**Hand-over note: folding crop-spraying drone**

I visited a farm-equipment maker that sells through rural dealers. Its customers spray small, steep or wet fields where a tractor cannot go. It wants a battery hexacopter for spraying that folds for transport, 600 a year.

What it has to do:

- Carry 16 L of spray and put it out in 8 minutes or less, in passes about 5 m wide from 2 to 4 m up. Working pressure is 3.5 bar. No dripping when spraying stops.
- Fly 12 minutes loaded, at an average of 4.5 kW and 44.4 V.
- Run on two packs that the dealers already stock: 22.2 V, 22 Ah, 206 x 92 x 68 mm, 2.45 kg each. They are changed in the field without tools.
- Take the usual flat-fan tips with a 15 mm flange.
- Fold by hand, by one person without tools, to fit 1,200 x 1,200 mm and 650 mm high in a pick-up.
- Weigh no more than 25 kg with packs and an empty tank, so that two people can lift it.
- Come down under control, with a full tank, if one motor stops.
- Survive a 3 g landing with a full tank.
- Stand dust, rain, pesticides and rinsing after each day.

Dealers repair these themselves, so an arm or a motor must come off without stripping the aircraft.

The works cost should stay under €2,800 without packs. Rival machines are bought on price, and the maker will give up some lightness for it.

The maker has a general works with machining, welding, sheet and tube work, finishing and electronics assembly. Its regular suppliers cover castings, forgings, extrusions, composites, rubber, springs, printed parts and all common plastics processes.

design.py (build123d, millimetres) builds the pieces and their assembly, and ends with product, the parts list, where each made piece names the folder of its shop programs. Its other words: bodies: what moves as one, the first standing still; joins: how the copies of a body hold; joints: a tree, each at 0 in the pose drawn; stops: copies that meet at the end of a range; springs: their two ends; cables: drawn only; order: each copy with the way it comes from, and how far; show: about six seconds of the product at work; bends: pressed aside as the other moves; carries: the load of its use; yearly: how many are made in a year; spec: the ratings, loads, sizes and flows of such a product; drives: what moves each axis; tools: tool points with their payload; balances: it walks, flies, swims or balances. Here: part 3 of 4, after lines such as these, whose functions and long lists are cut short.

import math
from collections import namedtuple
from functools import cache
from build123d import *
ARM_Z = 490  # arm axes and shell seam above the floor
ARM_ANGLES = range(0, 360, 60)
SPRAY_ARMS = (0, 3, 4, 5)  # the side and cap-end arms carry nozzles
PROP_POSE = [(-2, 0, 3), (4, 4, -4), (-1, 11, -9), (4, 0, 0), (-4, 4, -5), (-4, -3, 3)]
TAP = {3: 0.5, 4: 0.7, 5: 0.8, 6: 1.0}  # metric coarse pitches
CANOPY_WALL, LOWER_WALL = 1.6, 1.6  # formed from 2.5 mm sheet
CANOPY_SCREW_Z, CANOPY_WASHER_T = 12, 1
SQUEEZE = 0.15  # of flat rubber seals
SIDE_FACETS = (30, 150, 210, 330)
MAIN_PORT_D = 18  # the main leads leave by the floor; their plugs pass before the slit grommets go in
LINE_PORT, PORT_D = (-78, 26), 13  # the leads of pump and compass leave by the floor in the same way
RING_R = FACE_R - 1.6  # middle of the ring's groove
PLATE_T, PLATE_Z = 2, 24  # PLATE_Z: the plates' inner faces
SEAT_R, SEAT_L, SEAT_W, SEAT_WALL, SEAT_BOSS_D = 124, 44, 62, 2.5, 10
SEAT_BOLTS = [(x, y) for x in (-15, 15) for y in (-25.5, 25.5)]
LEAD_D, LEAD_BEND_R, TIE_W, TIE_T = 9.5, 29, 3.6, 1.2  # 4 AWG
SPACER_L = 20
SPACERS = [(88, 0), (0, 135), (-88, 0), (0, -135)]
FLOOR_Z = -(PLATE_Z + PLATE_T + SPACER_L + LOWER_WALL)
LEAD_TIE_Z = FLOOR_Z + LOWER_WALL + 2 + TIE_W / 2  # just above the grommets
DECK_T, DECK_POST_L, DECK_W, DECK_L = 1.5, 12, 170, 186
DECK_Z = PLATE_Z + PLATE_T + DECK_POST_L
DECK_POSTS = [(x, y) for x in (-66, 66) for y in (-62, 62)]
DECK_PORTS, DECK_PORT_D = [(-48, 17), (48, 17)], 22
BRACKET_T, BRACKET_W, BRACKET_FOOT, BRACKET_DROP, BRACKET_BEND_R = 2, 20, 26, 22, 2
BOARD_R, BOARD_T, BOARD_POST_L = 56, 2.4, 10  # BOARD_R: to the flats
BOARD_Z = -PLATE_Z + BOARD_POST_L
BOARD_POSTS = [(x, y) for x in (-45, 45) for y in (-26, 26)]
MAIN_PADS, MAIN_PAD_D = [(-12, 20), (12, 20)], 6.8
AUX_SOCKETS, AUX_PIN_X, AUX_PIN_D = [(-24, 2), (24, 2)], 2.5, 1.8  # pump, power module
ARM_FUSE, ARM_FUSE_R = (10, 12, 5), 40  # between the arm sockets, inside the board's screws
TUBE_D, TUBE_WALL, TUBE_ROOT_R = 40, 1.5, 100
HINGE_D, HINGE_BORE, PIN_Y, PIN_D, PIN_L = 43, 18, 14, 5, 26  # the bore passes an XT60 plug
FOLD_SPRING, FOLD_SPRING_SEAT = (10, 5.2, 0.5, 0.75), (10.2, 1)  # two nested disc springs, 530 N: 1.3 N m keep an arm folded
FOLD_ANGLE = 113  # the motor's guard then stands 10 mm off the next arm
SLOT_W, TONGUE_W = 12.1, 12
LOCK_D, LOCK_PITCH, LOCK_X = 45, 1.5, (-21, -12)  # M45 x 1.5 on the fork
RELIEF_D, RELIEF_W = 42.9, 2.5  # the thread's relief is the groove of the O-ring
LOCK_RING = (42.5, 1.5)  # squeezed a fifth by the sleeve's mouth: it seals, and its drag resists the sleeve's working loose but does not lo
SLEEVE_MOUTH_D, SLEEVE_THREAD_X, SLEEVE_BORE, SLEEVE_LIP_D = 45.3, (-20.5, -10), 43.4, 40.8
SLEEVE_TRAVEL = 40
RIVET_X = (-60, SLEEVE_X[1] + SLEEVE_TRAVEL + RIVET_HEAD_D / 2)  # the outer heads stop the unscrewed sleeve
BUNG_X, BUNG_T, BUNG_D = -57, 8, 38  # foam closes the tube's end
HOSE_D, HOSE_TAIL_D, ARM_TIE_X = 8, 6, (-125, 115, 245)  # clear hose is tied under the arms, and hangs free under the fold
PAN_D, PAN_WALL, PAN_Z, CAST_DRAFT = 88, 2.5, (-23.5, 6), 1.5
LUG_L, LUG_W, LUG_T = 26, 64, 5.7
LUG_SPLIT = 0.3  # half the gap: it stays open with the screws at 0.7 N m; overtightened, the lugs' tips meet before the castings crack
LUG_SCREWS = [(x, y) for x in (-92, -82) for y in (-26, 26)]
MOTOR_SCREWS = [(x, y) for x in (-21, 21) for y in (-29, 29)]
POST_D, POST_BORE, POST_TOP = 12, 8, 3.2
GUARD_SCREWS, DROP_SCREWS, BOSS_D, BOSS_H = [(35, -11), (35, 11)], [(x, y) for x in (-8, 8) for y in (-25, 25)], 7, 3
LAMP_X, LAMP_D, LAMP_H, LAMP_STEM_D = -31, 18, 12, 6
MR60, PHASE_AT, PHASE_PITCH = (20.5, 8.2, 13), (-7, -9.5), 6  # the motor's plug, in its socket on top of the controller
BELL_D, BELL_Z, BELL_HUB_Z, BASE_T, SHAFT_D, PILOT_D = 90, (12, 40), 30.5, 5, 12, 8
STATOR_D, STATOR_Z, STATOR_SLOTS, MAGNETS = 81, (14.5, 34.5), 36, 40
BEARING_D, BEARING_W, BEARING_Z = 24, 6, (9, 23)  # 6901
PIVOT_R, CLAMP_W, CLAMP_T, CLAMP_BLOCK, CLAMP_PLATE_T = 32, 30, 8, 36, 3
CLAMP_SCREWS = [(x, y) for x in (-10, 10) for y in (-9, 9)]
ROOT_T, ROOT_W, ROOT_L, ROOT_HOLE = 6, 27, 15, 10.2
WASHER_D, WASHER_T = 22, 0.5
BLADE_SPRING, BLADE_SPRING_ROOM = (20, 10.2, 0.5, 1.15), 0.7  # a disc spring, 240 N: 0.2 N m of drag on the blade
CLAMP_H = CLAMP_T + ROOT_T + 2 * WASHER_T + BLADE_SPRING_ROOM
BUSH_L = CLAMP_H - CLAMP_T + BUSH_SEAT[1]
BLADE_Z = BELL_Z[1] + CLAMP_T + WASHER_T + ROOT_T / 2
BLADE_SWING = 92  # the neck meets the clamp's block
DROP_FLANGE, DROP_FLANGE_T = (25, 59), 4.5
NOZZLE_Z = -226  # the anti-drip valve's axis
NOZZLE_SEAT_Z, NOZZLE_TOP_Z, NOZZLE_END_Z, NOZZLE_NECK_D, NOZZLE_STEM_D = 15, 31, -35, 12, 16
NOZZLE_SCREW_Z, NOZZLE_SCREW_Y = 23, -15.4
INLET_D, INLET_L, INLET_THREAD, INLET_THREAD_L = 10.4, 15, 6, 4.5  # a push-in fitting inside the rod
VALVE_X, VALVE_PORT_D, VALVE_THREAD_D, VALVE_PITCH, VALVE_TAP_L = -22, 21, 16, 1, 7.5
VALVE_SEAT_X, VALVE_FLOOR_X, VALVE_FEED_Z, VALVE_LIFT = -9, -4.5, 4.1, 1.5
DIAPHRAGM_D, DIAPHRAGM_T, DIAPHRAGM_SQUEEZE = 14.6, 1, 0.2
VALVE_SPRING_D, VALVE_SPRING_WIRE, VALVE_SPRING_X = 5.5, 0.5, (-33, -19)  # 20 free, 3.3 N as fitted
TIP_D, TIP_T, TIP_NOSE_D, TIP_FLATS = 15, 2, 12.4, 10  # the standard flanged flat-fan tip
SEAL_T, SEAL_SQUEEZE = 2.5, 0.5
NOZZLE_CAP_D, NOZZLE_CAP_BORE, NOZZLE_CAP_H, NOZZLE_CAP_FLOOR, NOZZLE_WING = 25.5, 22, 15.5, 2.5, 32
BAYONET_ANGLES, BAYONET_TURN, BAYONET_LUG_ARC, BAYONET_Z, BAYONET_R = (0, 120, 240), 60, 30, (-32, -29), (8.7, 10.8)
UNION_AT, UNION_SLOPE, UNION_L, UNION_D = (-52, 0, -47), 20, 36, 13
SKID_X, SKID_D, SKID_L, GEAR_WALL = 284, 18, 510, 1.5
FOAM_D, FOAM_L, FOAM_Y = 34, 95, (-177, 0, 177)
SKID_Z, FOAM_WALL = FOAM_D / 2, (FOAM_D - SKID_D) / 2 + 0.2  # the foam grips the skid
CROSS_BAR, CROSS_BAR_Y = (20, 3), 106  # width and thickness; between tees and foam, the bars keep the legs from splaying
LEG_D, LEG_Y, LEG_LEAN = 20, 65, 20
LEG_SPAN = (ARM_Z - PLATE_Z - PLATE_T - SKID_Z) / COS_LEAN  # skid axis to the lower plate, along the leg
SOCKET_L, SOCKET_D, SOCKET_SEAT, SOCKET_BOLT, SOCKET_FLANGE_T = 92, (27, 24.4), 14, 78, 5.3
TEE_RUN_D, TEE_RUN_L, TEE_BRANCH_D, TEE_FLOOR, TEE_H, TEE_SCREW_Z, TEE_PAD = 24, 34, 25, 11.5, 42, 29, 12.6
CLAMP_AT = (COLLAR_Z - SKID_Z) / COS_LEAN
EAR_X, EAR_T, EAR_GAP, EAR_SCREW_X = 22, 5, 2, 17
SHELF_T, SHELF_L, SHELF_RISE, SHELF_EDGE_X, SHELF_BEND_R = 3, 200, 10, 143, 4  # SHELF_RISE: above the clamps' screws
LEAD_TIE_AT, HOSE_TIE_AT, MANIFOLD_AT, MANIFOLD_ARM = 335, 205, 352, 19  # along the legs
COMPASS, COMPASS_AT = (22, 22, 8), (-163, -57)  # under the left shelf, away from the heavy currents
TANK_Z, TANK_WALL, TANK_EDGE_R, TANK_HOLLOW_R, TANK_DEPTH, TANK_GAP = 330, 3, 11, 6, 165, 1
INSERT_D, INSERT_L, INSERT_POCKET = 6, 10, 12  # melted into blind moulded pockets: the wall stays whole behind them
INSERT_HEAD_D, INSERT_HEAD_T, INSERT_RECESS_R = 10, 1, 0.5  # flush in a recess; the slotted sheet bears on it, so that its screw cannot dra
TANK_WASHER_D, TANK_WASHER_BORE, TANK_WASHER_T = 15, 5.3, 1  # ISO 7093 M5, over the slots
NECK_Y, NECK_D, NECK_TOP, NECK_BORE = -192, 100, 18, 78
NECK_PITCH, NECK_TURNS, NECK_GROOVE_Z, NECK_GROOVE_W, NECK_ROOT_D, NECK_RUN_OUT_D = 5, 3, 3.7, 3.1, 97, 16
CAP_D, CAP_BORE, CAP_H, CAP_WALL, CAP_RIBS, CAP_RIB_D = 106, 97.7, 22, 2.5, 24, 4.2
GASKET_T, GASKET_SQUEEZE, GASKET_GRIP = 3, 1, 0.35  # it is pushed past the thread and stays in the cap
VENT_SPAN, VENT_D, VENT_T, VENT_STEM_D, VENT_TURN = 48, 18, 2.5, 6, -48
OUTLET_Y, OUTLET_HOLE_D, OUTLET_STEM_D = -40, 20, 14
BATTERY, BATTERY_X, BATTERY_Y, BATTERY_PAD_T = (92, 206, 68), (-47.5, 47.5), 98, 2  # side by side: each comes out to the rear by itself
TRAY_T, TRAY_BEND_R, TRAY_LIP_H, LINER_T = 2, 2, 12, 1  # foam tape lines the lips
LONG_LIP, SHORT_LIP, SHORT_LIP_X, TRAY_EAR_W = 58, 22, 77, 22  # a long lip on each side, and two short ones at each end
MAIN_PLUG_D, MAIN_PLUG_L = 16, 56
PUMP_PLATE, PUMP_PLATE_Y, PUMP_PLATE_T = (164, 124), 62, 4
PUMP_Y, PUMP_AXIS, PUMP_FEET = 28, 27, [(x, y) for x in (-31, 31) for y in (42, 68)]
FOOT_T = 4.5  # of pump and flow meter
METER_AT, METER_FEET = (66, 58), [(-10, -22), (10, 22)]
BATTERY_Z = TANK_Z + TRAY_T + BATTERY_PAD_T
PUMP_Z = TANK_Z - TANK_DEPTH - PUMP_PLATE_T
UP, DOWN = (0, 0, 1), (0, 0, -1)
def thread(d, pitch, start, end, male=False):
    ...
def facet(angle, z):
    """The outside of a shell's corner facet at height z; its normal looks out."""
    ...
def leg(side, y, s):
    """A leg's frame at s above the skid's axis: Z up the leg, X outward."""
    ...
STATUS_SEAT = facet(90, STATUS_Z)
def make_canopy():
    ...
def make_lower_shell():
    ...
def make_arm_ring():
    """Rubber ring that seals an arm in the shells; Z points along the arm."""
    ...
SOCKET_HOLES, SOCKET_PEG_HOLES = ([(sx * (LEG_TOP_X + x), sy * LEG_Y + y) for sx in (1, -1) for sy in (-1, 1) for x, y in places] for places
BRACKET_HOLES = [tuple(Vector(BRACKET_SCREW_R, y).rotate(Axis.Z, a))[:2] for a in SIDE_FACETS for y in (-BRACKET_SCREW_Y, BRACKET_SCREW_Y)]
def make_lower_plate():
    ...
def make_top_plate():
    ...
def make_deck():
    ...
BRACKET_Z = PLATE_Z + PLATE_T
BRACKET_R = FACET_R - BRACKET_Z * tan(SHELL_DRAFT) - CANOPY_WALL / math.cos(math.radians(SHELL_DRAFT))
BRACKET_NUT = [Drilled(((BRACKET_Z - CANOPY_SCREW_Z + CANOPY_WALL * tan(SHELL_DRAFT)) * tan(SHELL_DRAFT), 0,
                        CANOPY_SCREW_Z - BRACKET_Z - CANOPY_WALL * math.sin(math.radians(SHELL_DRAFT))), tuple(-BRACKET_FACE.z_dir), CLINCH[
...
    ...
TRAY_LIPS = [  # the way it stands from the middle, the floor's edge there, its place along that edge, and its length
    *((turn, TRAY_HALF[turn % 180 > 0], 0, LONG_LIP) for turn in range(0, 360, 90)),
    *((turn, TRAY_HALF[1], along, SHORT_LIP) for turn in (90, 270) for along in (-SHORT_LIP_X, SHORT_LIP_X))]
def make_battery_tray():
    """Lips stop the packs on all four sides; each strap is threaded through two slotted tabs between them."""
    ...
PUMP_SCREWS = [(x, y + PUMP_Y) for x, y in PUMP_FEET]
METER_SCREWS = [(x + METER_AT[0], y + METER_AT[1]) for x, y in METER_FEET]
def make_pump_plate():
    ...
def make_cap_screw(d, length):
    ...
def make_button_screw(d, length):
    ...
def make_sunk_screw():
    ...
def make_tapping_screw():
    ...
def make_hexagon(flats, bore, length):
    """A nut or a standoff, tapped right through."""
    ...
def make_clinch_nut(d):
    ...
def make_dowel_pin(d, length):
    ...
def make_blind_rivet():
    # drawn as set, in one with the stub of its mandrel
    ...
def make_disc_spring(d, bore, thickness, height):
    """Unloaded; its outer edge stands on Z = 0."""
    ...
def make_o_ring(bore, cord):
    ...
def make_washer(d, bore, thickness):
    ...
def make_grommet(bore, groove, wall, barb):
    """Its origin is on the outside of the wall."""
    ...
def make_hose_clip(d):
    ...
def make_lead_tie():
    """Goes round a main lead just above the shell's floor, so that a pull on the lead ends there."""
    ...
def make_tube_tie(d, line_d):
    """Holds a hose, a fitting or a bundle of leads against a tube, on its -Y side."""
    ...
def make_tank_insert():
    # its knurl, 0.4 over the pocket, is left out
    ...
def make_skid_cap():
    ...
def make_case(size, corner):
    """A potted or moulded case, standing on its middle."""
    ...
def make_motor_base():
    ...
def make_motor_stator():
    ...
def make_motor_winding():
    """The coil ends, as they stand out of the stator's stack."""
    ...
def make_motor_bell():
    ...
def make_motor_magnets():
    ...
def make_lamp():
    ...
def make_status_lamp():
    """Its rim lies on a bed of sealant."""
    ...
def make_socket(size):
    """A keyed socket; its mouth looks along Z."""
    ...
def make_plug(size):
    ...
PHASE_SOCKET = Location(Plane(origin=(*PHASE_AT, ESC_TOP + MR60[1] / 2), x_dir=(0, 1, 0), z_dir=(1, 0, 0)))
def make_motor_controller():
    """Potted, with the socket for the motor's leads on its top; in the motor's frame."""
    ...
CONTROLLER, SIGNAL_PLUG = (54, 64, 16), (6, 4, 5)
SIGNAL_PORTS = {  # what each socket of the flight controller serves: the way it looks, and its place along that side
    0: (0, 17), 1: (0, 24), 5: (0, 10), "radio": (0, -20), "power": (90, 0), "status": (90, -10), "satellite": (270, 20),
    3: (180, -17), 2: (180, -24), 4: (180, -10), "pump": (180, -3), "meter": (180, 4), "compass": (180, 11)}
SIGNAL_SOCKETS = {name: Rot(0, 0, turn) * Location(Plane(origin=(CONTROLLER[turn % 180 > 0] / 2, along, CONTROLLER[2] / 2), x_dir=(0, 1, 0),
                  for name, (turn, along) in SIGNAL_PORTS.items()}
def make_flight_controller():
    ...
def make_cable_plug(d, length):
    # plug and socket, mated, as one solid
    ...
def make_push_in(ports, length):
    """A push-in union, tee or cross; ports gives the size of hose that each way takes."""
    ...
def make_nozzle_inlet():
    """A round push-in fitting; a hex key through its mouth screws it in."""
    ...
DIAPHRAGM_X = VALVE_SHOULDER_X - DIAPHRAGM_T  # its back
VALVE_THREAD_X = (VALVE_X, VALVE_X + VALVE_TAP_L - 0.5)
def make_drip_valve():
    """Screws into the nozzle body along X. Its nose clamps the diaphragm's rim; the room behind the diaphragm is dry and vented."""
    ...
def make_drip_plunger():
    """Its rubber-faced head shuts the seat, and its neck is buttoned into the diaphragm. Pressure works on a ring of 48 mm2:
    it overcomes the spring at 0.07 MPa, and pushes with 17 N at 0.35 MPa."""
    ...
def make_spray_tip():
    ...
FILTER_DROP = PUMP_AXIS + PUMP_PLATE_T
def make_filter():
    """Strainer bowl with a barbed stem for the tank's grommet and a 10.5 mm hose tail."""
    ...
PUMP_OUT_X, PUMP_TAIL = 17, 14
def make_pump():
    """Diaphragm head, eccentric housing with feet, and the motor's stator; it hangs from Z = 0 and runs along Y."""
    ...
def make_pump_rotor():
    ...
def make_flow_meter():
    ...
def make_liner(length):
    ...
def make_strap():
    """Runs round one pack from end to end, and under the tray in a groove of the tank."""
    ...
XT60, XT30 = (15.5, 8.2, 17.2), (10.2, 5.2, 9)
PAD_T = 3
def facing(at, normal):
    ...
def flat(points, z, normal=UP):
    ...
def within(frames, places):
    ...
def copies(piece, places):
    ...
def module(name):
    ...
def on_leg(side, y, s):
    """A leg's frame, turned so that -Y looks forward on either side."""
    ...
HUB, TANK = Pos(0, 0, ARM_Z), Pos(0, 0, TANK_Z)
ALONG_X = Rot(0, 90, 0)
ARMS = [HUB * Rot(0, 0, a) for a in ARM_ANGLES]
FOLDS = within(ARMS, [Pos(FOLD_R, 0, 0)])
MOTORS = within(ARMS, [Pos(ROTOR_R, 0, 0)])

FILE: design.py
ROTORS = [m * Rot(0, 0, 90 + pose[0]) for m, pose in zip(MOTORS, PROP_POSE)]
BLADES = [[r * Rot(0, 0, end) * Pos(PIVOT_R, 0, BLADE_Z) * Rot(0, 0, fold) for end, fold in zip((0, 180), pose[1:])] for r, pose in zip(ROTORS, PROP_POSE)]
SPRAYERS = [MOTORS[k] for k in SPRAY_ARMS]
NOZZLES = within(SPRAYERS, [Pos(0, 0, NOZZLE_Z)])
SEATS = within(ARMS, [Pos(SEAT_R, 0, 0)])
BRACKETS = [HUB * Rot(0, 0, a) * Pos(BRACKET_R, 0, BRACKET_Z) for a in SIDE_FACETS]
LEG_PLACES = [(side, y) for side in (1, -1) for y in (-LEG_Y, LEG_Y)]
FEET = [leg(side, y, 0) for side, y in LEG_PLACES]
SKIDS = [leg(side, 0, 0) for side in (1, -1)]
ALONG_Y = Rot(-90, 0, 0)
CROSS_BARS = [Pos(0, y, SKID_Z + SKID_D / 2) for y in (-CROSS_BAR_Y, CROSS_BAR_Y)]
CROSS_BOLTS = [(x, y) for y in (-CROSS_BAR_Y, CROSS_BAR_Y) for x in (-SKID_X, SKID_X)]
LEG_CLAMPS = within(FEET, [Pos(0, 0, CLAMP_AT)])
SHELVES = [Pos(0, 0, SHELF_Z) * Rot(0, 0, turn) for turn in (0, 180)]
TANK_SCREW_SEATS = within([TANK], [Location(p.offset(t)) for seats, t in ((LEDGE_SEATS, SHELF_T), (DECK_SEATS, TRAY_T), (FLOOR_SEATS, PUMP_PLATE_T)) for p in seats])
CAP = TANK * Pos(0, NECK_Y, CAP_Z) * Rot(0, 0, VENT_TURN)
TRAY = Pos(0, BATTERY_Y, TANK_Z)
LINERS = [TRAY * Rot(0, 0, turn) * Location(Plane(origin=(edge + TRAY_BEND_R, along, TRAY_T + (TRAY_BEND_R + TRAY_LIP_H) / 2), x_dir=(0, 1, 0), z_dir=(-1, 0, 0)))
          for turn, edge, along, _ in TRAY_LIPS]
PUMP, METER = Pos(0, PUMP_Y, PUMP_Z), Pos(*METER_AT, PUMP_Z)
OUTLET = TANK * Pos(0, OUTLET_Y, -TANK_DEPTH)
BOARD_TOP, DECK_TOP = BOARD_Z + BOARD_T, DECK_Z + DECK_T
ARM_SOCKETS = within(ARMS, [Location(Plane(origin=(BOARD_R, 0, BOARD_TOP + XT60[1] / 2), x_dir=(0, 1, 0), z_dir=(1, 0, 0)))])
AUX_PLACES = within([HUB], flat(AUX_SOCKETS, BOARD_TOP + XT30[2]))
AUTOPILOT = HUB * Pos(0, 0, DECK_TOP + PAD_T)
MANIFOLDS = [on_leg(side, -LEG_Y, MANIFOLD_AT) * Pos(0, -(LEG_D + UNION_D) / 2, 0) for side in (1, -1)]  # a cross on the right, a tee on the left
UNION = Pos(UNION_AT) * Rot(0, UNION_SLOPE, 0)
CANOPY_SEATS = [HUB * Location(facet(a, CANOPY_SCREW_Z)) for a in SIDE_FACETS]
MAIN_Z = ARM_Z + FLOOR_Z - 2 - LEAD_BEND_R  # the main leads run aft side by side, just above the packs
PACK_END_Y, PACK_LEAD_Z = BATTERY_Y + BATTERY[1] / 2, MAIN_Z - 2 * LEAD_BEND_R
MAIN_PLUGS = [facing((side * (MAIN_PLUG_D / 2 + 0.5), PACK_END_Y - MAIN_PLUG_L / 2, MAIN_Z), (0, 1, 0)) for side in (-1, 1)]
LINK_PLUG = facing((0, PACK_END_Y + 1.5 * LEAD_BEND_R, PACK_LEAD_Z), (1, 0, 0))
PUMP_PLUG, PUMP_PLUG_L = facing((-165, 45, 190), (-1, 0, 0.3)), 48
LEG_TIES = [on_leg(1, -LEG_Y, HOSE_TIE_AT), on_leg(-1, LEG_Y, LEAD_TIE_AT)]
FITTING_TIES = [on_leg(side, -LEG_Y, MANIFOLD_AT + 11) for side in (1, -1)]
ARM_TIES = within([FOLDS[k] for k in SPRAY_ARMS], [Location(Plane.YZ.offset(x)) for x in ARM_TIE_X])
RIVETS = within(FOLDS, [facing((x, 0, way * TUBE_D / 2), (0, 0, way)) for x in RIVET_X for way in (1, -1)])
BRACKET_NUTS = [b * facing(Vector(h.at) + Vector(h.along) * BRACKET_T, h.along) for b in BRACKETS for h in BRACKET_NUT]
SUCTION_CLIPS = [OUTLET * Pos(0, 24, -FILTER_DROP) * ALONG_Y, PUMP * Pos(0, -8, -PUMP_AXIS) * ALONG_Y]
HOSE_CLIPS = [PUMP * Pos(PUMP_OUT_X, -8, -PUMP_AXIS) * ALONG_Y, *(METER * Pos(0, side * 22, -PUMP_AXIS) * ALONG_Y for side in (-1, 1))]
LEG_BOLT_SEATS = within(FEET, [facing((0, side * SOCKET_BOLT_R, LEG_SPAN - SOCKET_BOLT), (0, side, 0)) for side in (-1, 1)])
NOZZLE_CAPS = [n * Pos(0, 0, NOZZLE_CAP_Z) * Rot(0, 0, 2 * ARM_ANGLES[k]) for n, k in zip(NOZZLES, SPRAY_ARMS)]  # every fan stands across the flight
CLAMP_TOP = BELL_Z[1] + CLAMP_H + CLAMP_PLATE_T
X, Y, BACK_X, BACK_Y = (1, 0, 0), (0, 1, 0), (-1, 0, 0), (0, -1, 0)

if __name__ == "__main__":
    assembly = Compound(children=[
        HUB * Pos(0, 0, -PLATE_Z - PLATE_T) * make_lower_plate(),  # Lower plate-1
        HUB * Pos(0, 0, PLATE_Z) * make_top_plate(),  # Top plate-1
        HUB * make_canopy(),  # Canopy-1
        HUB * make_lower_shell(),  # Lower shell-1
        *copies(make_arm_seat(), SEATS + within(SEATS, [Rot(180, 0, 0)])),  # Arm seat
        *copies(make_cap_screw(4, 55), within(SEATS, flat(SEAT_BOLTS, PLATE_Z + PLATE_T))),  # Seat bolt
        *copies(make_clinch_nut(4), within(SEATS, flat(SEAT_BOLTS, -PLATE_Z - PLATE_T, DOWN))),  # Seat nut
        *copies(make_button_screw(4, 8), within(SEATS, [Pos(0, 0, PLATE_Z + PLATE_T)])),  # Arm screw
        *copies(make_hexagon(5.5, 3, SPACER_L), within([HUB], flat(SPACERS, FLOOR_Z + LOWER_WALL))),  # Shell spacer
        *copies(make_button_screw(3, 10), within([HUB], flat(SPACERS, FLOOR_Z, DOWN) + flat(SPACERS, -PLATE_Z))),  # Spacer screw
        *copies(make_grommet(7, PORT_D, LOWER_WALL, 1.5), within([HUB], flat([LINE_PORT], FLOOR_Z, DOWN) + flat([LINE_PORT], -PLATE_Z))),  # Port grommet
        *copies(make_grommet(LEAD_D, MAIN_PORT_D, LOWER_WALL, 1.5), within([HUB], flat(MAIN_PADS, FLOOR_Z, DOWN))),  # Main grommet
        *copies(make_lead_tie(), within([HUB], flat(MAIN_PADS, LEAD_TIE_Z))),  # Lead tie
        HUB * Location(STATUS_SEAT) * make_status_lamp(),  # Status lamp-1
        *copies(make_canopy_bracket(), BRACKETS),  # Canopy bracket
        *copies(make_button_screw(3, 6), within([HUB], flat(BRACKET_HOLES, BRACKET_Z + BRACKET_T))),  # Bracket screw
        *copies(make_clinch_nut(3), within([HUB], flat(BRACKET_HOLES, PLATE_Z, DOWN)) + BRACKET_NUTS),  # Bracket nut
        *copies(make_washer(8, 3.2, CANOPY_WASHER_T), CANOPY_SEATS),  # Canopy washer
        *copies(make_button_screw(3, 6), within(CANOPY_SEATS, [Pos(0, 0, CANOPY_WASHER_T * (1 - SQUEEZE))])),  # Canopy screw
        HUB * Pos(0, 0, BOARD_Z) * make_power_board(),  # Power board-1
        *copies(make_hexagon(5.5, 3, BOARD_POST_L), within([HUB], flat(BOARD_POSTS, -PLATE_Z))),  # Board post
        *copies(make_button_screw(3, 6), within([HUB], flat(BOARD_POSTS, -PLATE_Z - PLATE_T, DOWN) + flat(BOARD_POSTS, BOARD_TOP))),  # Board screw
        *copies(make_case(ARM_FUSE, 1.5), within(ARMS, [Rot(0, 0, 30) * Pos(ARM_FUSE_R, 0, BOARD_TOP)])),  # Arm fuse
        *copies(make_socket(XT60), ARM_SOCKETS),  # Arm socket
        *copies(make_plug(XT60), ARM_SOCKETS),  # Arm plug
        *copies(make_socket(XT30), AUX_PLACES),  # Small socket
        *copies(make_plug(XT30), AUX_PLACES),  # Small plug
        HUB * Pos(0, 0, DECK_Z) * make_deck(),  # Deck-1
        *copies(make_hexagon(5.5, 3, DECK_POST_L), within([HUB], flat(DECK_POSTS, PLATE_Z + PLATE_T))),  # Deck post
        *copies(make_button_screw(3, 6), within([HUB], flat(DECK_POSTS, PLATE_Z, DOWN) + flat(DECK_POSTS, DECK_TOP))),  # Deck screw
        *copies(make_grommet(DECK_PORT_D - 4, DECK_PORT_D, DECK_T, 1.5), within([HUB], flat(DECK_PORTS, DECK_TOP))),  # Deck grommet
        HUB * Pos(0, 0, DECK_TOP) * make_case((50, 60, PAD_T), 4),  # Damping pad-1
        AUTOPILOT * make_flight_controller(),  # Flight controller-1
        *copies(make_plug(SIGNAL_PLUG), within([AUTOPILOT], SIGNAL_SOCKETS.values())),  # Signal plug
        module("Power module"),  # Power module-1
        module("Radio receiver"),  # Radio receiver-1
        module("Satellite receiver"),  # Satellite receiver-1
        *copies(make_arm_ring(), within(ARMS, [Pos(RING_R, 0, 0) * ALONG_X])),  # Arm ring
        *copies(make_inner_tube(), FOLDS),  # Inner tube
        *copies(make_hinge_fork(), FOLDS),  # Hinge fork
        *copies(make_hinge_tongue(), FOLDS),  # Hinge tongue
        *copies(make_dowel_pin(PIN_D, PIN_L), within(FOLDS, [Pos(0, PIN_Y, -PIN_L / 2)])),  # Hinge pin

        *copies(make_disc_spring(*FOLD_SPRING), within(FOLDS, [facing((0, PIN_Y, SLOT_W / 2 - k * FOLD_SPRING[2]), DOWN) for k in (1, 0)])),  # Fold spring
        *copies(make_blind_rivet(), RIVETS),  # Tube rivet
        *copies(make_o_ring(*LOCK_RING), within(FOLDS, [Pos(RELIEF_X + RELIEF_W / 2, 0, 0) * ALONG_X])),  # Lock ring
        *copies(make_lock_sleeve(), within(FOLDS, [ALONG_X])),  # Lock sleeve
        *copies(make_outer_tube(), FOLDS),  # Outer tube
        *copies(make_tube_bung(), within(MOTORS, [Location(Plane.YZ.offset(BUNG_X))])),  # Tube bung
        *copies(make_tube_tie(TUBE_D, HOSE_D), ARM_TIES),  # Arm tie
        *copies(make_motor_mount(), MOTORS),  # Motor mount
        *copies(make_mount_cap(), MOTORS),  # Mount cap
        *copies(make_cap_screw(4, 12), within(MOTORS, flat(LUG_SCREWS, LUG_SPLIT + LUG_T))),  # Mount screw
        *copies(make_motor_controller(), MOTORS),  # Motor controller
        *copies(make_plug(MR60), within(MOTORS, [PHASE_SOCKET])),  # Motor plug
        *copies(make_lamp(), within(MOTORS, [Pos(LAMP_X, 0, PAN_Z[0])])),  # Lamp
        *copies(make_motor_guard(), MOTORS),  # Motor guard
        *copies(make_button_screw(3, 10), within(MOTORS, flat(GUARD_SCREWS, GUARD_FOOT_Z, DOWN))),  # Guard screw
        *copies(make_motor_base(), MOTORS),  # Motor base
        *copies(make_motor_stator(), MOTORS),  # Motor stator
        *copies(make_motor_winding(), within(MOTORS, [Pos(0, 0, STATOR_Z[0] - 2), Pos(0, 0, STATOR_Z[1])])),  # Motor winding
        *copies(make_washer(BEARING_D, SHAFT_D, BEARING_W), within(MOTORS, [Pos(0, 0, z) for z in BEARING_Z])),  # Motor bearing
        *copies(make_motor_bell(), ROTORS),  # Motor bell
        *copies(make_motor_magnets(), ROTORS),  # Motor magnets
        *copies(make_cap_screw(4, 8), within(MOTORS, flat(MOTOR_SCREWS, PAN_Z[1] - POST_TOP, DOWN))),  # Motor screw
        *copies(make_clamp_base(), within(ROTORS, [Pos(0, 0, BELL_Z[1])])),  # Clamp base
        *copies(make_clamp_plate(), within(ROTORS, [Pos(0, 0, BELL_Z[1] + CLAMP_H)])),  # Clamp plate
        *copies(make_button_screw(4, 25), within(ROTORS, flat(CLAMP_SCREWS, CLAMP_TOP))),  # Clamp screw
        *copies(make_button_screw(6, 18), within(ROTORS, flat(PIVOTS[::-1], CLAMP_TOP))),  # Blade bolt
        *copies(make_blade_bush(), within(ROTORS, flat(PIVOTS[::-1], BELL_Z[1] + CLAMP_H - BUSH_L))),  # Blade bush
        *copies(make_disc_spring(*BLADE_SPRING), within(ROTORS, flat(PIVOTS[::-1], BLADE_Z + ROOT_T / 2 + WASHER_T))),  # Blade spring
        *copies(make_washer(WASHER_D, ROOT_HOLE, WASHER_T), within(ROTORS, flat(PIVOTS[::-1], BLADE_Z - ROOT_T / 2 - WASHER_T) + flat(PIVOTS[::-1], BLADE_Z + ROOT_T / 2))),  # Blade washer
        *copies(make_blade_ccw(), sum(BLADES[0::2], [])),  # Blade CCW
        *copies(make_blade_cw(), sum(BLADES[1::2], [])),  # Blade CW
        *copies(make_drop_socket(), within(SPRAYERS, [Pos(0, 0, PAN_Z[0])])),  # Drop socket
        *copies(make_button_screw(3, 10), within(SPRAYERS, flat(DROP_SCREWS, PAN_Z[0] - DROP_FLANGE_T, DOWN))),  # Drop screw
        *copies(make_drop_rod(), within(NOZZLES, [Pos(0, 0, NOZZLE_SEAT_Z)])),  # Drop rod
        *copies(make_nozzle_body(), NOZZLES),  # Nozzle body
        *copies(make_tapping_screw(), within(NOZZLES, [facing((0, NOZZLE_SCREW_Y, NOZZLE_SCREW_Z), (0, -1, 0))])),  # Nozzle screw
        *copies(make_nozzle_inlet(), within(NOZZLES, [Pos(0, 0, NOZZLE_SEAT_Z)])),  # Nozzle inlet
        *copies(make_drip_valve(), NOZZLES),  # Drip valve
        *copies(make_washer(DIAPHRAGM_D, 3, DIAPHRAGM_T), within(NOZZLES, [facing((DIAPHRAGM_X, 0, 0), X)])),  # Drip diaphragm
        *copies(make_drip_plunger(), NOZZLES),  # Drip plunger
        *copies(plain_tube(VALVE_SPRING_D, VALVE_SPRING_WIRE, VALVE_SPRING_X[1] - VALVE_SPRING_X[0]), within(NOZZLES, [facing((VALVE_SPRING_X[0], 0, 0), X)])),  # Drip spring
        *copies(make_washer(TIP_D, 9, SEAL_T), within(NOZZLE_CAPS, [Pos(0, 0, NOZZLE_CAP_FLOOR + TIP_T)])),  # Tip seal
        *copies(make_spray_tip(), within(NOZZLE_CAPS, [Pos(0, 0, NOZZLE_CAP_FLOOR)])),  # Spray tip
        *copies(make_nozzle_cap(), NOZZLE_CAPS),  # Nozzle cap
        *copies(make_push_in({BACK_X: HOSE_D, X: HOSE_TAIL_D}, UNION_L / 2), within(SPRAYERS, [UNION])),  # Hose union
        MANIFOLDS[0] * make_push_in(dict.fromkeys((X, BACK_X, UP, DOWN), HOSE_D), MANIFOLD_ARM),  # Hose cross-1
        MANIFOLDS[1] * make_push_in(dict.fromkeys((X, BACK_X, UP), HOSE_D), MANIFOLD_ARM),  # Hose tee-1
        *copies(make_tube_tie(LEG_D, UNION_D), FITTING_TIES),  # Fitting tie
        *copies(make_leg_socket(), within(FEET, [Pos(0, 0, LEG_SPAN)])),  # Leg socket
        *copies(make_button_screw(4, 8), within([HUB], flat(SOCKET_HOLES, -PLATE_Z))),  # Socket screw
        *copies(make_leg(), within(FEET, [Pos(0, 0, TEE_FLOOR)])),  # Leg
        *copies(make_washer(9, 4.3, 0.8), LEG_BOLT_SEATS),  # Leg washer
        *copies(make_cap_screw(4, 35), within(LEG_BOLT_SEATS[0::2], [Pos(0, 0, 0.8)])),  # Leg bolt
        *copies(make_hexagon(7, 4, 5), within(LEG_BOLT_SEATS[1::2], [Pos(0, 0, 0.8)])),  # Leg nut
        *copies(make_tube_tie(LEG_D, HOSE_D), LEG_TIES),  # Leg tie
        *copies(make_skid_tee(), FEET),  # Skid tee
        *copies(make_cap_screw(3, 30), within(FEET, [facing((TEE_PAD, 0, z), (1, 0, 0)) for z in (0, TEE_SCREW_Z)])),  # Tee screw
        *copies(make_hexagon(5.5, 3, 4), within(FEET, [facing((-TEE_PAD, 0, z), (-1, 0, 0)) for z in (0, TEE_SCREW_Z)])),  # Tee nut
        *copies(make_skid(), within(SKIDS, [Pos(0, -SKID_L / 2, 0) * ALONG_Y])),  # Skid
        *copies(make_skid_sleeve(), within(SKIDS, [Pos(0, y - FOAM_L / 2, 0) * ALONG_Y for y in FOAM_Y])),  # Skid sleeve
        *copies(make_skid_cap(), within(SKIDS, [facing((0, way * SKID_L / 2, 0), (0, way, 0)) for way in (-1, 1)])),  # Skid cap
        *copies(make_cross_bar(), CROSS_BARS),  # Cross bar
        *copies(make_button_screw(4, 30), flat(CROSS_BOLTS, SKID_Z - SKID_D / 2, DOWN)),  # Cross screw
        *copies(make_hexagon(7, 4, 5), flat(CROSS_BOLTS, SKID_Z + SKID_D / 2 + CROSS_BAR[1])),  # Cross nut
        *copies(make_tank_clamp(), LEG_CLAMPS),  # Tank clamp
        *copies(make_cap_screw(4, 12), within(LEG_CLAMPS, [facing((EAR_SCREW_X, -EAR_T - EAR_GAP / 2, 0), (0, -1, 0))])),  # Pinch screw
        *copies(make_tank_shelf(), SHELVES),  # Tank shelf
        *copies(make_sunk_screw(), within(SHELVES, within([Location(SHELF_WEB)], flat(SHELF_CLAMP_HOLES, 0)))),  # Shelf screw
        facing((*COMPASS_AT, SHELF_Z - SHELF_T), DOWN) * make_case(COMPASS, 3),  # Compass-1
        TANK * make_tank(),  # Tank-1
        TANK * Pos(0, NECK_Y, 0) * make_tank_neck(),  # Tank neck-1
        *copies(make_tank_insert(), within([TANK], [Location(p) for p in INSERT_SEATS])),  # Tank insert
        *copies(make_washer(TANK_WASHER_D, TANK_WASHER_BORE, TANK_WASHER_T), TANK_SCREW_SEATS),  # Tank washer
        *copies(make_button_screw(5, 12), within(TANK_SCREW_SEATS, [Pos(0, 0, TANK_WASHER_T)])),  # Tank screw
        CAP * make_tank_cap(),  # Tank cap-1
        CAP * Pos(0, 0, -CAP_WALL - GASKET_T) * make_cap_gasket(),  # Cap gasket-1
        CAP * make_vent_plug(),  # Vent plug-1
        OUTLET * Rot(180, 0, 0) * make_grommet(OUTLET_STEM_D, OUTLET_HOLE_D, TANK_WALL, 1),  # Outlet grommet-1
        OUTLET * make_filter(),  # Filter-1
        Pos(0, 0, PUMP_Z) * make_pump_plate(),  # Pump plate-1
        PUMP * make_pump(),  # Pump-1
        PUMP * Pos(0, 0, -PUMP_AXIS) * make_pump_rotor(),  # Pump rotor-1
        METER * make_flow_meter(),  # Flow meter-1
        *copies(make_button_screw(4, 8), flat(PUMP_SCREWS + METER_SCREWS, PUMP_Z - FOOT_T, DOWN)),  # Pump screw
        *copies(make_hose_clip(12), SUCTION_CLIPS),  # Suction clip
        *copies(make_hose_clip(HOSE_D), HOSE_CLIPS),  # Hose clip
        PUMP_PLUG * make_cable_plug(13, PUMP_PLUG_L),  # Pump plug-1
        TRAY * make_battery_tray(),  # Battery tray-1
        *copies(make_liner(LONG_LIP), LINERS[:4]),  # Long liner
        *copies(make_liner(SHORT_LIP), LINERS[4:]),  # Short liner
        *copies(make_case((BATTERY[0] - 6, BATTERY[1] - 6, BATTERY_PAD_T), 5), [Pos(x, BATTERY_Y, TANK_Z + TRAY_T) for x in BATTERY_X]),  # Battery pad
        *copies(make_case(BATTERY, 5), [Pos(x, BATTERY_Y, BATTERY_Z) for x in BATTERY_X]),  # Battery
        *copies(make_strap(), [Pos(x, BATTERY_Y, TANK_Z) for x in BATTERY_X]),  # Strap
        MAIN_PLUGS[0] * make_cable_plug(MAIN_PLUG_D, MAIN_PLUG_L),  # Plus plug-1
        MAIN_PLUGS[1] * make_cable_plug(MAIN_PLUG_D, MAIN_PLUG_L),  # Minus plug-1
        LINK_PLUG * make_cable_plug(MAIN_PLUG_D, MAIN_PLUG_L),  # Link plug-1
    ])


# ================================================================ product
def point(frame, at=(0, 0, 0)):
    return [round(v, 3) for v in (frame * Pos(at)).position]


def way(frame, along):
    return [round(v, 6) for v in ((frame * Pos(along)).position - frame.position).normalized()]


def each(name, k=0, count=1, pick=None):
    """The copies of a piece in the k-th set of count; pick takes some of them."""
    return [f"{name}-{k * count + i + 1}" for i in (range(count) if pick is None else pick)]


def put(names, frame=None, along=None, travel=30):
    step = {"put": [names] if isinstance(names, str) else names}
    return step if along is None else {**step, "from": way(frame or Pos(0, 0, 0), along), "travel": travel}


def made(name, material, finish, **more):
    return {name: {"folder": name.lower().replace(" ", "_"), "material": material, "finish": finish, **more}}


def bought(name, sold_as, finish=None, grams=None, **more):
    return {name: {"bought": sold_as, **({"finish": finish} if finish else {}), **({"grams": grams} if grams else {}), **more}}


def standard(grade, sizes):
    return {name: {"bought": f"{size} {grade}", "finish": "stainless steel"} for size, names in sizes.items() for name in names}


def tapped_through(length):
    return [thread(3, TAP[3], (0, 0, 0), (0, 0, length))]


AL, SHEET, CAST, NYLON = "aluminium 6061-T6", "aluminium 5052-H32", "aluminium A380", "PA6-GF30"
BLACK, BLACK_PLASTIC, RUBBER = "#1b1c1e paint", "#1e1f22 plastic", "black rubber"
ANODISED, TUBE_BLACK = "#1b1c1e anodised", "#2b2c30 anodised"
MOTOR = "brushless outrunner motor 8120, 100 KV, 12S 44.4 V, 60 A, 2600 W, 15 kgf, IPX6"
PUMP_UNIT = "diaphragm pump with brushless motor, 44.4 V 60 W, 5 L/min, 0.35 MPa, bypass at 0.45 MPa, IP67, with controller"
DRIP_VALVE = "diaphragm anti-drip valve M16 x 1, FKM, spring-loaded, opens at 0.07 MPa"
MAIN_PLUG = "10 mm bullet connector for 4 AWG, 200 A, 400 A for 30 s"
TIE = "cable tie 3.6 x 200, nylon, 180 N"

pieces = {
    **made("Canopy", "ABS", "#f4f4f6 plastic"), **made("Lower shell", "ABS", "#f4f4f6 plastic"), **made("Arm ring", "rubber EPDM", RUBBER),
    **made("Lower plate", AL, ANODISED), **made("Top plate", AL, ANODISED), **made("Deck", AL, ANODISED), **made("Canopy bracket", SHEET, "aluminium"),
    **made("Arm seat", CAST, "aluminium"), **made("Power board", "FR4", "green"),
    **made("Inner tube", AL, TUBE_BLACK), **made("Outer tube", AL, TUBE_BLACK), **made("Tube bung", "foam", RUBBER), **made("Hinge tongue", AL, ANODISED),
    **made("Hinge fork", AL, ANODISED, threads=[thread(LOCK_D, LOCK_PITCH, (LOCK_X[1], 0, 0), (LOCK_X[0], 0, 0), True)]),
    **made("Lock sleeve", AL, ANODISED, threads=[thread(LOCK_D, LOCK_PITCH, *((0, 0, z) for z in SLEEVE_THREAD_X))]),
    **made("Motor mount", CAST, BLACK), **made("Mount cap", CAST, BLACK), **made("Motor guard", NYLON, BLACK_PLASTIC),
    **made("Clamp base", AL, ANODISED), **made("Clamp plate", AL, ANODISED), **made("Blade bush", "stainless steel 303", "stainless steel"),
    **made("Blade CCW", NYLON, "#2a2d33 plastic"), **made("Blade CW", NYLON, "#2a2d33 plastic"),
    **made("Drop socket", NYLON, BLACK_PLASTIC), **made("Drop rod", AL, TUBE_BLACK), **made("Nozzle cap", "acetal (POM)", "#1f9d6b plastic"),
    **made("Nozzle body", "acetal (POM)", BLACK_PLASTIC, threads=[thread(VALVE_THREAD_D, VALVE_PITCH, (VALVE_X, 0, 0), (VALVE_X + VALVE_TAP_L, 0, 0))]),
    **made("Leg socket", CAST, BLACK), **made("Leg", AL, TUBE_BLACK), **made("Skid", AL, "aluminium"), **made("Skid tee", NYLON, BLACK_PLASTIC),
    **made("Cross bar", AL, ANODISED), **made("Skid sleeve", "foam", RUBBER), **made("Tank clamp", AL, ANODISED), **made("Tank shelf", SHEET, ANODISED),
    **made("Tank", "HDPE", "#ececea plastic"), **made("Tank neck", "HDPE", "#ececea plastic"), **made("Tank cap", "PP", "#1478dc plastic"),
    **made("Cap gasket", "foam", RUBBER), **made("Vent plug", "silicone", "#d5e6f5 plastic"),
    **made("Battery tray", SHEET, ANODISED), **made("Pump plate", AL, ANODISED),
    **standard("stainless", {
        "ISO4762 M4x35": ["Leg bolt"], "ISO4762 M3x30": ["Tee screw"], "ISO10511 M4": ["Leg nut", "Cross nut"], "ISO7380 M4x30": ["Cross screw"], "ISO10511 M3": ["Tee nut"], "ISO7089 M4": ["Leg washer"],
        "TAPPING 2.9x9.5": ["Nozzle screw"], f"ISO2338 {PIN_D}x{PIN_L}": ["Hinge pin"]}),
    **standard("stainless with locking patch", {
        "ISO4762 M4x55": ["Seat bolt"], "ISO4762 M4x12": ["Mount screw", "Pinch screw"], "ISO4762 M4x8": ["Motor screw"],
        "ISO7380 M3x6": ["Bracket screw", "Canopy screw", "Board screw", "Deck screw"],
        "ISO7380 M3x10": ["Spacer screw", "Guard screw", "Drop screw"], "ISO7380 M4x8": ["Arm screw", "Socket screw", "Pump screw"],
        "ISO7380 M4x25": ["Clamp screw"], "ISO7380 M5x12": ["Tank screw"], "ISO7380 M6x18": ["Blade bolt"], "ISO10642 M4x8": ["Shelf screw"]}),
    **bought("Tube rivet", "blind rivet 4 x 8, dome, aluminium, grip 3 to 5", "aluminium", 0.7, material="aluminium AlMg3.5", set=True),
    **bought("Fold spring", "disc spring DIN 2093 A, 10 x 5.2 x 0.5, 325 N, stainless", "stainless steel", 0.2, material="stainless spring steel 301", flexible=True),
    **bought("Blade spring", "disc spring DIN 2093 C, 20 x 10.2 x 0.5, 254 N, stainless", "stainless steel", 0.9, material="stainless spring steel 301", flexible=True),
    **bought("Lock ring", "ORING {}x{} NBR".format(*LOCK_RING), RUBBER),
    **bought("Seat nut", "CLINCH M4"), **bought("Bracket nut", "CLINCH M3"),
    **bought("Canopy washer", "rubber sealing washer 3.2 x 8 x 1, EPDM", RUBBER, 0.1, material="rubber EPDM"),
    **bought("Battery pad", "self-adhesive anti-slip battery pad 200 x 86 x 2", RUBBER, 11, material="foam"),
    **bought("Long liner", f"self-adhesive foam tape 10 x 1, {LONG_LIP} long", RUBBER, 0.1, material="foam"),
    **bought("Short liner", f"self-adhesive foam tape 10 x 1, {SHORT_LIP} long", RUBBER, 0.05, material="foam"),
    **bought("Shell spacer", "brass spacer M3 x 20, tapped through", "brass", 3, threads=tapped_through(SPACER_L)),
    **bought("Deck post", "brass spacer M3 x 12, tapped through", "brass", 2, threads=tapped_through(DECK_POST_L)),
    **bought("Board post", "brass spacer M3 x 10, tapped through", "brass", 2, threads=tapped_through(BOARD_POST_L)),
    **bought("Tank insert", f"flanged heat-set insert M5 x {INSERT_L}, knurled, flange {INSERT_HEAD_D} x {INSERT_HEAD_T}, brass", "brass", 1.2, material="brass",
             threads=[thread(5, TAP[5], (0, 0, 0), (0, 0, -INSERT_L))]),
    **bought("Tank washer", "large washer ISO7093 M5, 15 x 1, stainless", "stainless steel", 1.2, material="stainless steel 304"),
    **bought("Blade washer", "ptfe washer 10.2 x 22 x 0.5", "dark grey plastic", 0.3, material="PTFE"),
    **bought("Port grommet", "slit rubber grommet 7 x 13, EPDM", RUBBER, 1, material="rubber EPDM"),
    **bought("Main grommet", "slit rubber grommet 9.5 x 18, EPDM", RUBBER, 2, material="rubber EPDM"),
    **bought("Deck grommet", "rubber grommet 18 x 22, EPDM", RUBBER, 2, material="rubber EPDM"),
    **{name: tie for name in ("Lead tie", "Leg tie", "Arm tie", "Fitting tie") for tie in bought(name, TIE, BLACK_PLASTIC, 0.8, material="PA6", flexible=True).values()},
    **bought("Suction clip", "spring band hose clip 12, stainless", "stainless steel", 1.5), **bought("Hose clip", "spring band hose clip 8, stainless", "stainless steel", 1),
    **bought("Outlet grommet", "tank grommet 14 x 20, FKM", RUBBER, 3, material="rubber FKM"),
    **bought("Skid cap", "rubber end cap for 18 mm tube", RUBBER, 4, material="rubber EPDM"),
    **bought("Tip seal", "flat nozzle seal 9 x 15 x 2.5, FKM", RUBBER, 0.4, material="rubber FKM"),
    **bought("Motor base", MOTOR, BLACK, 95, threads=[thread(4, TAP[4], (x, y, PAN_Z[1]), (x, y, PAN_Z[1] + BASE_T)) for x, y in MOTOR_SCREWS]),
    **bought("Motor stator", MOTOR, "blackened steel", 200), **bought("Motor winding", MOTOR, "copper", 30), **bought("Motor bearing", MOTOR, "steel", 11),
    **bought("Motor bell", MOTOR, BLACK, 135, threads=[thread(4, TAP[4], (x, y, BELL_Z[1]), (x, y, BELL_HUB_Z)) for x, y in CLAMP_SCREWS]),
    **bought("Motor magnets", MOTOR, "nickel", 70),
    **bought("Motor controller", "potted brushless speed controller, 12S 44.4 V, 80 A, PWM input, MR60 motor socket", "dark grey plastic", 80),
    **bought("Motor plug", "MR60 three-pole cable plug, 60 A", "#f0b416 plastic", 5), **bought("Signal plug", "latching signal plug, 1.25 mm pitch, 1 A", "white plastic", 0.2),
    **bought("Status lamp", "LED status lamp 8 mm, 5 V 0.1 W, IP67", "#24262b plastic", 2),
    **bought("Lamp", "LED position lamp 5 V 1 W, IP67", "#dfe3e6 plastic", 4),
    **bought("Arm fuse", "surface-mount board fuse, 80 A, 75 V DC", "white plastic", 2),
    **bought("Arm socket", "XT60PW-F board socket, 60 A", "#f0b416 plastic", 4), **bought("Arm plug", "XT60 cable plug, 60 A", "#f0b416 plastic", 4),
    **bought("Small socket", "XT30UPB-F board socket, 15 A", "#f0b416 plastic", 1), **bought("Small plug", "XT30 cable plug, 15 A", "#f0b416 plastic", 1),
    **bought("Plus plug", f"{MAIN_PLUG}, anti-spark, red", "#c8231e plastic", 35), **bought("Minus plug", f"{MAIN_PLUG}, black", BLACK_PLASTIC, 35),
    **bought("Link plug", f"{MAIN_PLUG}, black", BLACK_PLASTIC, 35), **bought("Pump plug", "7-pole inline connector, 5 A, IP67", BLACK_PLASTIC, 14),
    **bought("Flight controller", "agricultural flight controller with IMU and barometer, 5 V 3 W", "dark grey plastic", 90),
    **bought("Power module", "power module 44.4 V in, 5 V 5 A out, with voltage sensing", BLACK_PLASTIC, 40),
    **bought("Radio receiver", "2.4 GHz radio receiver with telemetry, 5 V 1 W", BLACK_PLASTIC, 15),
    **bought("Satellite receiver", "GNSS receiver, 5 V 0.5 W", "white plastic", 35),
    **bought("Compass", "potted three-axis compass module, CAN, 5 V 0.1 W, IP67", BLACK_PLASTIC, 8),
    **bought("Damping pad", "self-adhesive damping foam pad 50 x 60 x 3", "grey plastic", 2, material="foam"),
    **bought("Battery", "lithium polymer battery 6S 22.2 V 22 Ah 25C, 550 A, with protection board and thermistor", "#33363c plastic", 2450),
    **bought("Strap", "hook-and-loop battery strap 20 x 600", RUBBER, 12, material="fabric", flexible=True),
    **bought("Pump", PUMP_UNIT, BLACK_PLASTIC, 320), **bought("Pump rotor", PUMP_UNIT, BLACK, 70),
    **bought("Filter", "suction strainer 50 mesh with 10.5 mm hose tail", BLACK_PLASTIC, 35, material="PP"),
    **bought("Flow meter", "turbine flow meter 0.2 to 6 L/min, 5 V pulse output", BLACK_PLASTIC, 35, material="acetal (POM)"),
    **bought("Hose tee", "push-in tee for 8 mm hose, 10 bar", BLACK_PLASTIC, 9, material="acetal (POM)"),
    **bought("Hose cross", "push-in cross for 8 mm hose, 10 bar", BLACK_PLASTIC, 12, material="acetal (POM)"),
    **bought("Hose union", "push-in reducing union for 8 and 6 mm hose, 10 bar", "#20264a plastic", 6, material="acetal (POM)"),
    **bought("Nozzle inlet", "round push-in fitting M6 for 6 mm hose, with hex socket and seal, stainless, 10 bar", "stainless steel", 5, material="stainless steel 316",
             threads=[thread(INLET_THREAD, TAP[INLET_THREAD], (0, 0, 0), (0, 0, -INLET_THREAD_L), True)]),
    **bought("Drip valve", DRIP_VALVE, BLACK_PLASTIC, 7, material="acetal (POM)", threads=[thread(VALVE_THREAD_D, VALVE_PITCH, *((x, 0, 0) for x in VALVE_THREAD_X), True)]),
    **bought("Drip diaphragm", DRIP_VALVE, RUBBER, 0.3, material="rubber FKM"), **bought("Drip plunger", DRIP_VALVE, BLACK_PLASTIC, 0.4, material="acetal (POM)"),
    **bought("Drip spring", DRIP_VALVE, "stainless steel", 0.2, material="stainless spring steel 301"),
    **bought("Spray tip", "flat fan spray tip 110-015, flange 15 mm, 0.6 L/min at 0.3 MPa", "#1f9d6b plastic", 1, material="acetal (POM)"),
}

bodies = {"frame": ["Lower plate-1"], "pump rotor": ["Pump rotor-1"], "cap": ["Tank cap-1", "Cap gasket-1", "Vent plug-1"]}
joints, stops, drives, joins, springs, bends, arm_steps, propeller_steps, drop_steps = ([] for _ in range(9))
for k, (fold, motor, rotor, pose) in enumerate(zip(FOLDS, MOTORS, ROTORS, PROP_POSE)):
    n = k + 1
    blades = each("Blade CW" if k % 2 else "Blade CCW", k // 2, 2)
    stator = [f"Motor base-{n}", f"Motor stator-{n}", *each("Motor winding", k, 2), *each("Motor bearing", k, 2)]
    bell = [f"Motor bell-{n}", f"Motor magnets-{n}"]
    rivets, washers, discs = each("Tube rivet", k, 4), each("Blade washer", k, 4), each("Fold spring", k, 2)
    bodies[f"arm {n}"] = [*(f"{name}-{n}" for name in ("Outer tube", "Tube bung", "Hinge tongue", "Motor mount", "Mount cap", "Motor controller", "Motor plug", "Lamp", "Motor guard")),
                          *rivets[2:], *stator, *each("Mount screw", k, 4), *each("Motor screw", k, 4), *each("Guard screw", k, 2)]
    bodies[f"sleeve {n}"] = [f"Lock sleeve-{n}"]
    bodies[f"rotor {n}"] = [*bell, f"Clamp base-{n}", f"Clamp plate-{n}", *each("Clamp screw", k, 4), *washers,
                            *(copy for name in ("Blade bolt", "Blade bush", "Blade spring") for copy in each(name, k, 2))]
    unscrewed = 360 * SLEEVE_TRAVEL / LOCK_PITCH
    stowed = {f"lock {n}": unscrewed, f"rotor {n}": -pose[0], f"blade {n}a": 90 - pose[1], f"blade {n}b": -90 - pose[2]}
    joints += [
        {"name": f"fold {n}", "type": "hinge", "on": "frame", "moves": f"arm {n}", "at": point(fold, (0, PIN_Y, 0)), "axis": UP, "range": [0, FOLD_ANGLE], "after": stowed,
         "holds_by": [discs[0], f"Hinge tongue-{n}"]},
        {"name": f"lock {n}", "type": "screw", "on": f"arm {n}", "moves": f"sleeve {n}", "at": point(fold), "axis": way(fold, X), "pitch": LOCK_PITCH,
         "range": [0, unscrewed], "comes_out": True},
        {"name": f"rotor {n}", "type": "hinge", "on": f"arm {n}", "moves": f"rotor {n}", "at": point(motor, (0, 0, BEARING_Z[1])), "axis": UP},
    ]
    stops += [{"joint": f"fold {n}", "at": at, "between": [f"Hinge tongue-{n}", f"Hinge fork-{n}"]} for at in (0, FOLD_ANGLE)]
    stops.append({"joint": f"lock {n}", "at": unscrewed, "between": [f"Lock sleeve-{n}", rivets[2]]})
    drives.append({"joint": f"rotor {n}", "by": [f"Motor stator-{n}", f"Motor magnets-{n}"], "rated": 2.4, "peak": 5, "speed": 24000})  # 25 A and 52 A; 2.1 N m in loaded hover
    for end, blade, place, folded, washer in zip("ab", blades, BLADES[k], pose[1:], washers[2:]):
        bodies[f"blade {n}{end}"] = [blade]
        joints.append({"name": f"blade {n}{end}", "type": "hinge", "on": f"rotor {n}", "moves": f"blade {n}{end}", "at": point(place), "axis": UP,
                       "range": [-BLADE_SWING - folded, BLADE_SWING - folded], "holds_by": [washer, blade]})
        stops += [{"joint": f"blade {n}{end}", "at": side * BLADE_SWING - folded, "between": [blade, f"Clamp base-{n}"]} for side in (-1, 1)]
    joins += [[f"Hinge fork-{n}", f"Inner tube-{n}", "glue"], [f"Hinge tongue-{n}", f"Outer tube-{n}", "glue"], [f"Hinge pin-{n}", f"Hinge fork-{n}", "press"],
              [f"Motor controller-{n}", f"Motor mount-{n}", "glue"], [f"Lamp-{n}", f"Motor mount-{n}", "glue"],
              [f"Arm socket-{n}", "Power board-1", "solder"], [f"Arm fuse-{n}", "Power board-1", "solder"], [f"Tube bung-{n}", f"Outer tube-{n}", "press"],
              [f"Arm plug-{n}", f"Arm socket-{n}", "press"], [f"Motor plug-{n}", f"Motor controller-{n}", "press"],  # plugs hold by their sprung contacts
              *([rivet, f"Hinge {half}-{n}", "stake"] for rivet, half in zip(rivets, ("fork", "fork", "tongue", "tongue"))),
              *([nut, "Lower plate-1", "press"] for nut in each("Seat nut", k, 4))]
    arm_steps += [
        {"group": f"power unit {n}", "steps": [
            put(f"Motor mount-{n}"), put(f"Lamp-{n}", None, DOWN), put(f"Motor controller-{n}", None, UP, 40), put(f"Motor plug-{n}", motor, X, 8), put(stator + bell, None, UP),
            put(each("Motor screw", k, 4), None, DOWN, 50), put(f"Motor guard-{n}", None, DOWN, 80), put(each("Guard screw", k, 2), None, DOWN)]},
        {"group": f"tongue {n}", "steps": [put(f"Hinge tongue-{n}"), *(put(disc, None, UP) for disc in discs)]},
        {"group": f"arm {n}", "steps": [
            put(f"Inner tube-{n}"), put(f"Hinge fork-{n}", fold, X, 60), put(f"Lock ring-{n}", fold, X, 40), put(f"@tongue {n}", fold, X),
            put(f"Hinge pin-{n}", None, UP, 45), put(f"Outer tube-{n}", fold, X, 70), put(f"Lock sleeve-{n}", fold, X, 380),
            put(rivets[0::2], None, UP), put(rivets[1::2], None, DOWN), put(f"Tube bung-{n}", fold, X),
            put(f"@power unit {n}", None, DOWN, 80), put(f"Mount cap-{n}", None, UP, 50), put(each("Mount screw", k, 4), None, UP)]},
        # each arm slides into its slack seats, and is clocked, clamped and plugged in before the next comes
        put(f"@arm {n}", fold, X, 80), put(f"Arm screw-{n}", None, UP),
        {"put": [f"Arm plug-{n}"], "path": [point(Rot(0, 0, ARM_ANGLES[k]), move) for move in ((10, 0, 0), (0, 0, 14), (-20, 0, 0), (0, 0, 80))]},
    ]
    propeller_steps += [put(f"Clamp base-{n}", None, UP), *(put(names, None, UP) for names in (each("Blade bush", k, 2), washers[:2], blades, washers[2:], each("Blade spring", k, 2))),
                        put(f"Clamp plate-{n}", None, UP), put(each("Clamp screw", k, 4) + each("Blade bolt", k, 2), None, UP, 40)]

for i, k in enumerate(SPRAY_ARMS):
    n, motor, arm, ties = i + 1, MOTORS[k], f"arm {k + 1}", each("Arm tie", i, 3)
    valve = [f"Drip {name}-{n}" for name in ("valve", "diaphragm", "spring", "plunger")]
    bodies[arm] += [*(f"{name}-{n}" for name in ("Drop socket", "Drop rod", "Nozzle body", "Nozzle screw", "Nozzle inlet", "Tip seal", "Spray tip", "Nozzle cap", "Hose union")),
                    *valve[:3], *each("Drop screw", i, 4), *ties[1:]]
    bodies[f"plunger {n}"] = [valve[3]]
    joints.append({"name": f"valve {n}", "type": "slide", "on": arm, "moves": f"plunger {n}", "at": point(NOZZLES[i], (VALVE_X + 5, 0, 0)),
                   "axis": way(motor, BACK_X), "range": [0, VALVE_LIFT], "holds_by": "load"})  # the pump's pressure lifts it, its spring shuts it
    stops += [{"joint": f"valve {n}", "at": at, "between": [valve[3], f"{name}-{n}"]} for at, name in ((0, "Nozzle body"), (VALVE_LIFT, "Drip valve"))]
    springs.append({"copy": valve[2], **{end: [body, point(NOZZLES[i], (x, 0, 0))] for end, body, x in zip(("from", "to"), (arm, f"plunger {n}"), VALVE_SPRING_X)}})
    bends.append([valve[1], valve[3]])
    joins += [[f"Drop rod-{n}", f"Drop socket-{n}", "glue"], [f"Nozzle cap-{n}", f"Nozzle body-{n}", "snap"],  # the lugs click over the bayonet's bumps
              *([tie, f"{tube} tube-{k + 1}", "tie"] for tie, tube in zip(ties, ("Inner", "Outer", "Outer")))]
    drop_steps += [
        {"group": f"nozzle cap {n}", "steps": [put(f"Nozzle cap-{n}"), put(f"Spray tip-{n}", None, UP), put(f"Tip seal-{n}", None, UP)]},
        # the hose's tail is pushed into the nozzle's fitting first, and then fed up through the rod
        {"group": f"nozzle {n}", "steps": [
            put(f"Nozzle body-{n}"), put(f"Nozzle inlet-{n}", None, UP), put(valve, motor, BACK_X),
            {**put(f"@nozzle cap {n}", None, DOWN), "turn": {"at": point(NOZZLES[i]), "axis": UP, "angle": -BAYONET_TURN}}]},
        {"group": f"drop {n}", "steps": [put(f"Drop rod-{n}"), put(f"Drop socket-{n}", None, UP), put(f"@nozzle {n}", None, DOWN), put(f"Nozzle screw-{n}", motor, BACK_Y)]},
        put(f"@drop {n}", None, DOWN), put(each("Drop screw", i, 4), None, DOWN),
        put(f"Hose union-{n}", None, DOWN), {"put": ties, "in_place": "tied"}]  # unions, hose clips and inline plugs hang on their hoses and leads

joints += [
    {"name": "pump", "type": "hinge", "on": "frame", "moves": "pump rotor", "at": point(PUMP, (0, 90, -PUMP_AXIS)), "axis": Y},
    {"name": "cap", "type": "screw", "on": "frame", "moves": "cap", "at": point(CAP), "axis": UP, "pitch": NECK_PITCH, "range": [0, 1440], "comes_out": True},
]
liners = each("Long liner", 0, 4) + each("Short liner", 0, 4)
drives.append({"joint": "pump", "by": ["Pump-1", "Pump rotor-1"], "rated": 0.14, "peak": 0.3, "speed": 21000})
joins += [
    *([f"Small socket-{n}", "Power board-1", "solder"] for n in (1, 2)), *([f"Small plug-{n}", f"Small socket-{n}", "press"] for n in (1, 2)),
    *([plug, "Flight controller-1", "press"] for plug in each("Signal plug", 0, len(SIGNAL_PORTS))), ["Status lamp-1", "Lower shell-1", "glue"],
    # the modules stick by double-sided tape
    *([name, "Deck-1", "glue"] for name in ("Damping pad-1", "Power module-1", "Radio receiver-1", "Satellite receiver-1")), ["Flight controller-1", "Damping pad-1", "glue"],
    ["Compass-1", "Tank shelf-2", "glue"],
    *([insert, "Tank-1", "press"] for insert in each("Tank insert", 0, len(INSERT_SEATS))), ["Tank neck-1", "Tank-1", "weld"],  # a spin weld
    *([name, f"Skid-{i + 1}", "press"] for i in (0, 1) for name in each("Skid sleeve", i, 3) + each("Skid cap", i, 2)),
    *([f"Tank clamp-{n}", f"Leg-{n}", "clamp"] for n in range(1, 5)),
    *([grommet, "Lower shell-1", "snap"] for grommet in ["Port grommet-1", *each("Main grommet", 0, 2)]), ["Port grommet-2", "Lower plate-1", "snap"],
    *([grommet, "Deck-1", "snap"] for grommet in each("Deck grommet", 0, 2)),
    *([nut, sheet, "press"] for nut, sheet in zip(each("Bracket nut", 0, 12), ["Top plate-1"] * 8 + each("Canopy bracket", 0, 4))),
    ["Leg tie-1", "Leg-1", "tie"], ["Leg tie-2", "Leg-4", "tie"],
    *([tie, name, "tie"] for tie, names in zip(each("Fitting tie", 0, 2), (("Leg-1", "Hose cross-1"), ("Leg-3", "Hose tee-1"))) for name in names),
    ["Cap gasket-1", "Tank cap-1", "press"],
    ["Outlet grommet-1", "Tank-1", "snap"], ["Filter-1", "Outlet grommet-1", "snap"], ["Vent plug-1", "Tank cap-1", "snap"],
    *([pad, "Battery tray-1", "glue"] for pad in each("Battery pad", 0, 2) + liners),
    *([f"Strap-{n}", f"Battery-{n}", "tie"] for n in (1, 2)),  # closed by hook and loop
]

gear_steps = []
for i, skid in enumerate(SKIDS):
    n, sleeves, caps, tees = i + 1, each("Skid sleeve", i, 3), each("Skid cap", i, 2), each("Skid tee", i, 2)
    gear_steps += [
        put(each("Leg", i, 2), skid, DOWN, 100),
        *(step for leg_n in (2 * i + 1, 2 * i + 2) for step in (
            put(f"Leg washer-{2 * leg_n - 1}", skid, BACK_Y, 5), put(f"Leg bolt-{leg_n}", skid, BACK_Y, 42),
            put(f"Leg washer-{2 * leg_n}", skid, Y, 14), put(f"Leg nut-{leg_n}", skid, Y, 14))),
        {"group": f"shelf {n}", "steps": [put(f"Tank shelf-{n}"), put(each("Tank clamp", i, 2), skid, X), put(each("Shelf screw", i, 4), skid, BACK_X)]},
        put(f"@shelf {n}", skid, DOWN, 280), put(each("Pinch screw", i, 2), skid, BACK_Y, 20),
        {"group": f"skid {n}", "steps": [
            put(f"Skid-{n}"), put(sleeves[1], skid, Y, 320), put(tees[0], None, BACK_Y, 220), put(tees[1], None, Y, 220), put(each("Tee screw", i, 4, (0, 2)), skid, X, 40),
            put(each("Tee nut", i, 4, (0, 2)), skid, BACK_X),
            put(sleeves[0], skid, BACK_Y, 140), put(sleeves[2], skid, Y, 140), put(caps[0], skid, BACK_Y), put(caps[1], skid, Y)]},
        put(f"@skid {n}", skid, DOWN, 45), put(each("Tee screw", i, 4, (1, 3)), skid, X, 40), put(each("Tee nut", i, 4, (1, 3)), skid, BACK_X)]

order = [
    {"group": "lower plate", "steps": [
        put("Lower plate-1"), put(each("Seat nut", 0, 24), None, DOWN), put(each("Board post", 0, 4), None, UP), put(each("Board screw", 0, 4), None, DOWN),
        put("Port grommet-2", None, UP),
        {"group": "board", "steps": [put("Power board-1"), put(each("Arm fuse", 0, 6) + each("Arm socket", 0, 6) + each("Small socket", 0, 2), None, UP)]},
        put("@board", None, UP), put(each("Board screw", 1, 4), None, UP)]},
    put("Lower shell-1"), put(["Port grommet-1", *each("Main grommet", 0, 2)], None, DOWN), {"put": each("Lead tie", 0, 2), "in_place": "tied"},
    put(each("Shell spacer", 0, 4), None, UP, 60), put(each("Spacer screw", 0, 4), None, DOWN),
    *(put(each("Leg socket", i, 2), skid, UP, 140) for i, skid in enumerate(SKIDS)),
    put("@lower plate", None, UP, 60), put(each("Spacer screw", 1, 4) + each("Socket screw", 0, 12), None, UP), put("Status lamp-1", Location(STATUS_SEAT), UP),
    put(each("Arm seat", 1, 6), None, UP, 50), put(each("Arm seat", 0, 6), None, UP, 50), put(each("Arm ring", 0, 6), None, UP, 60),
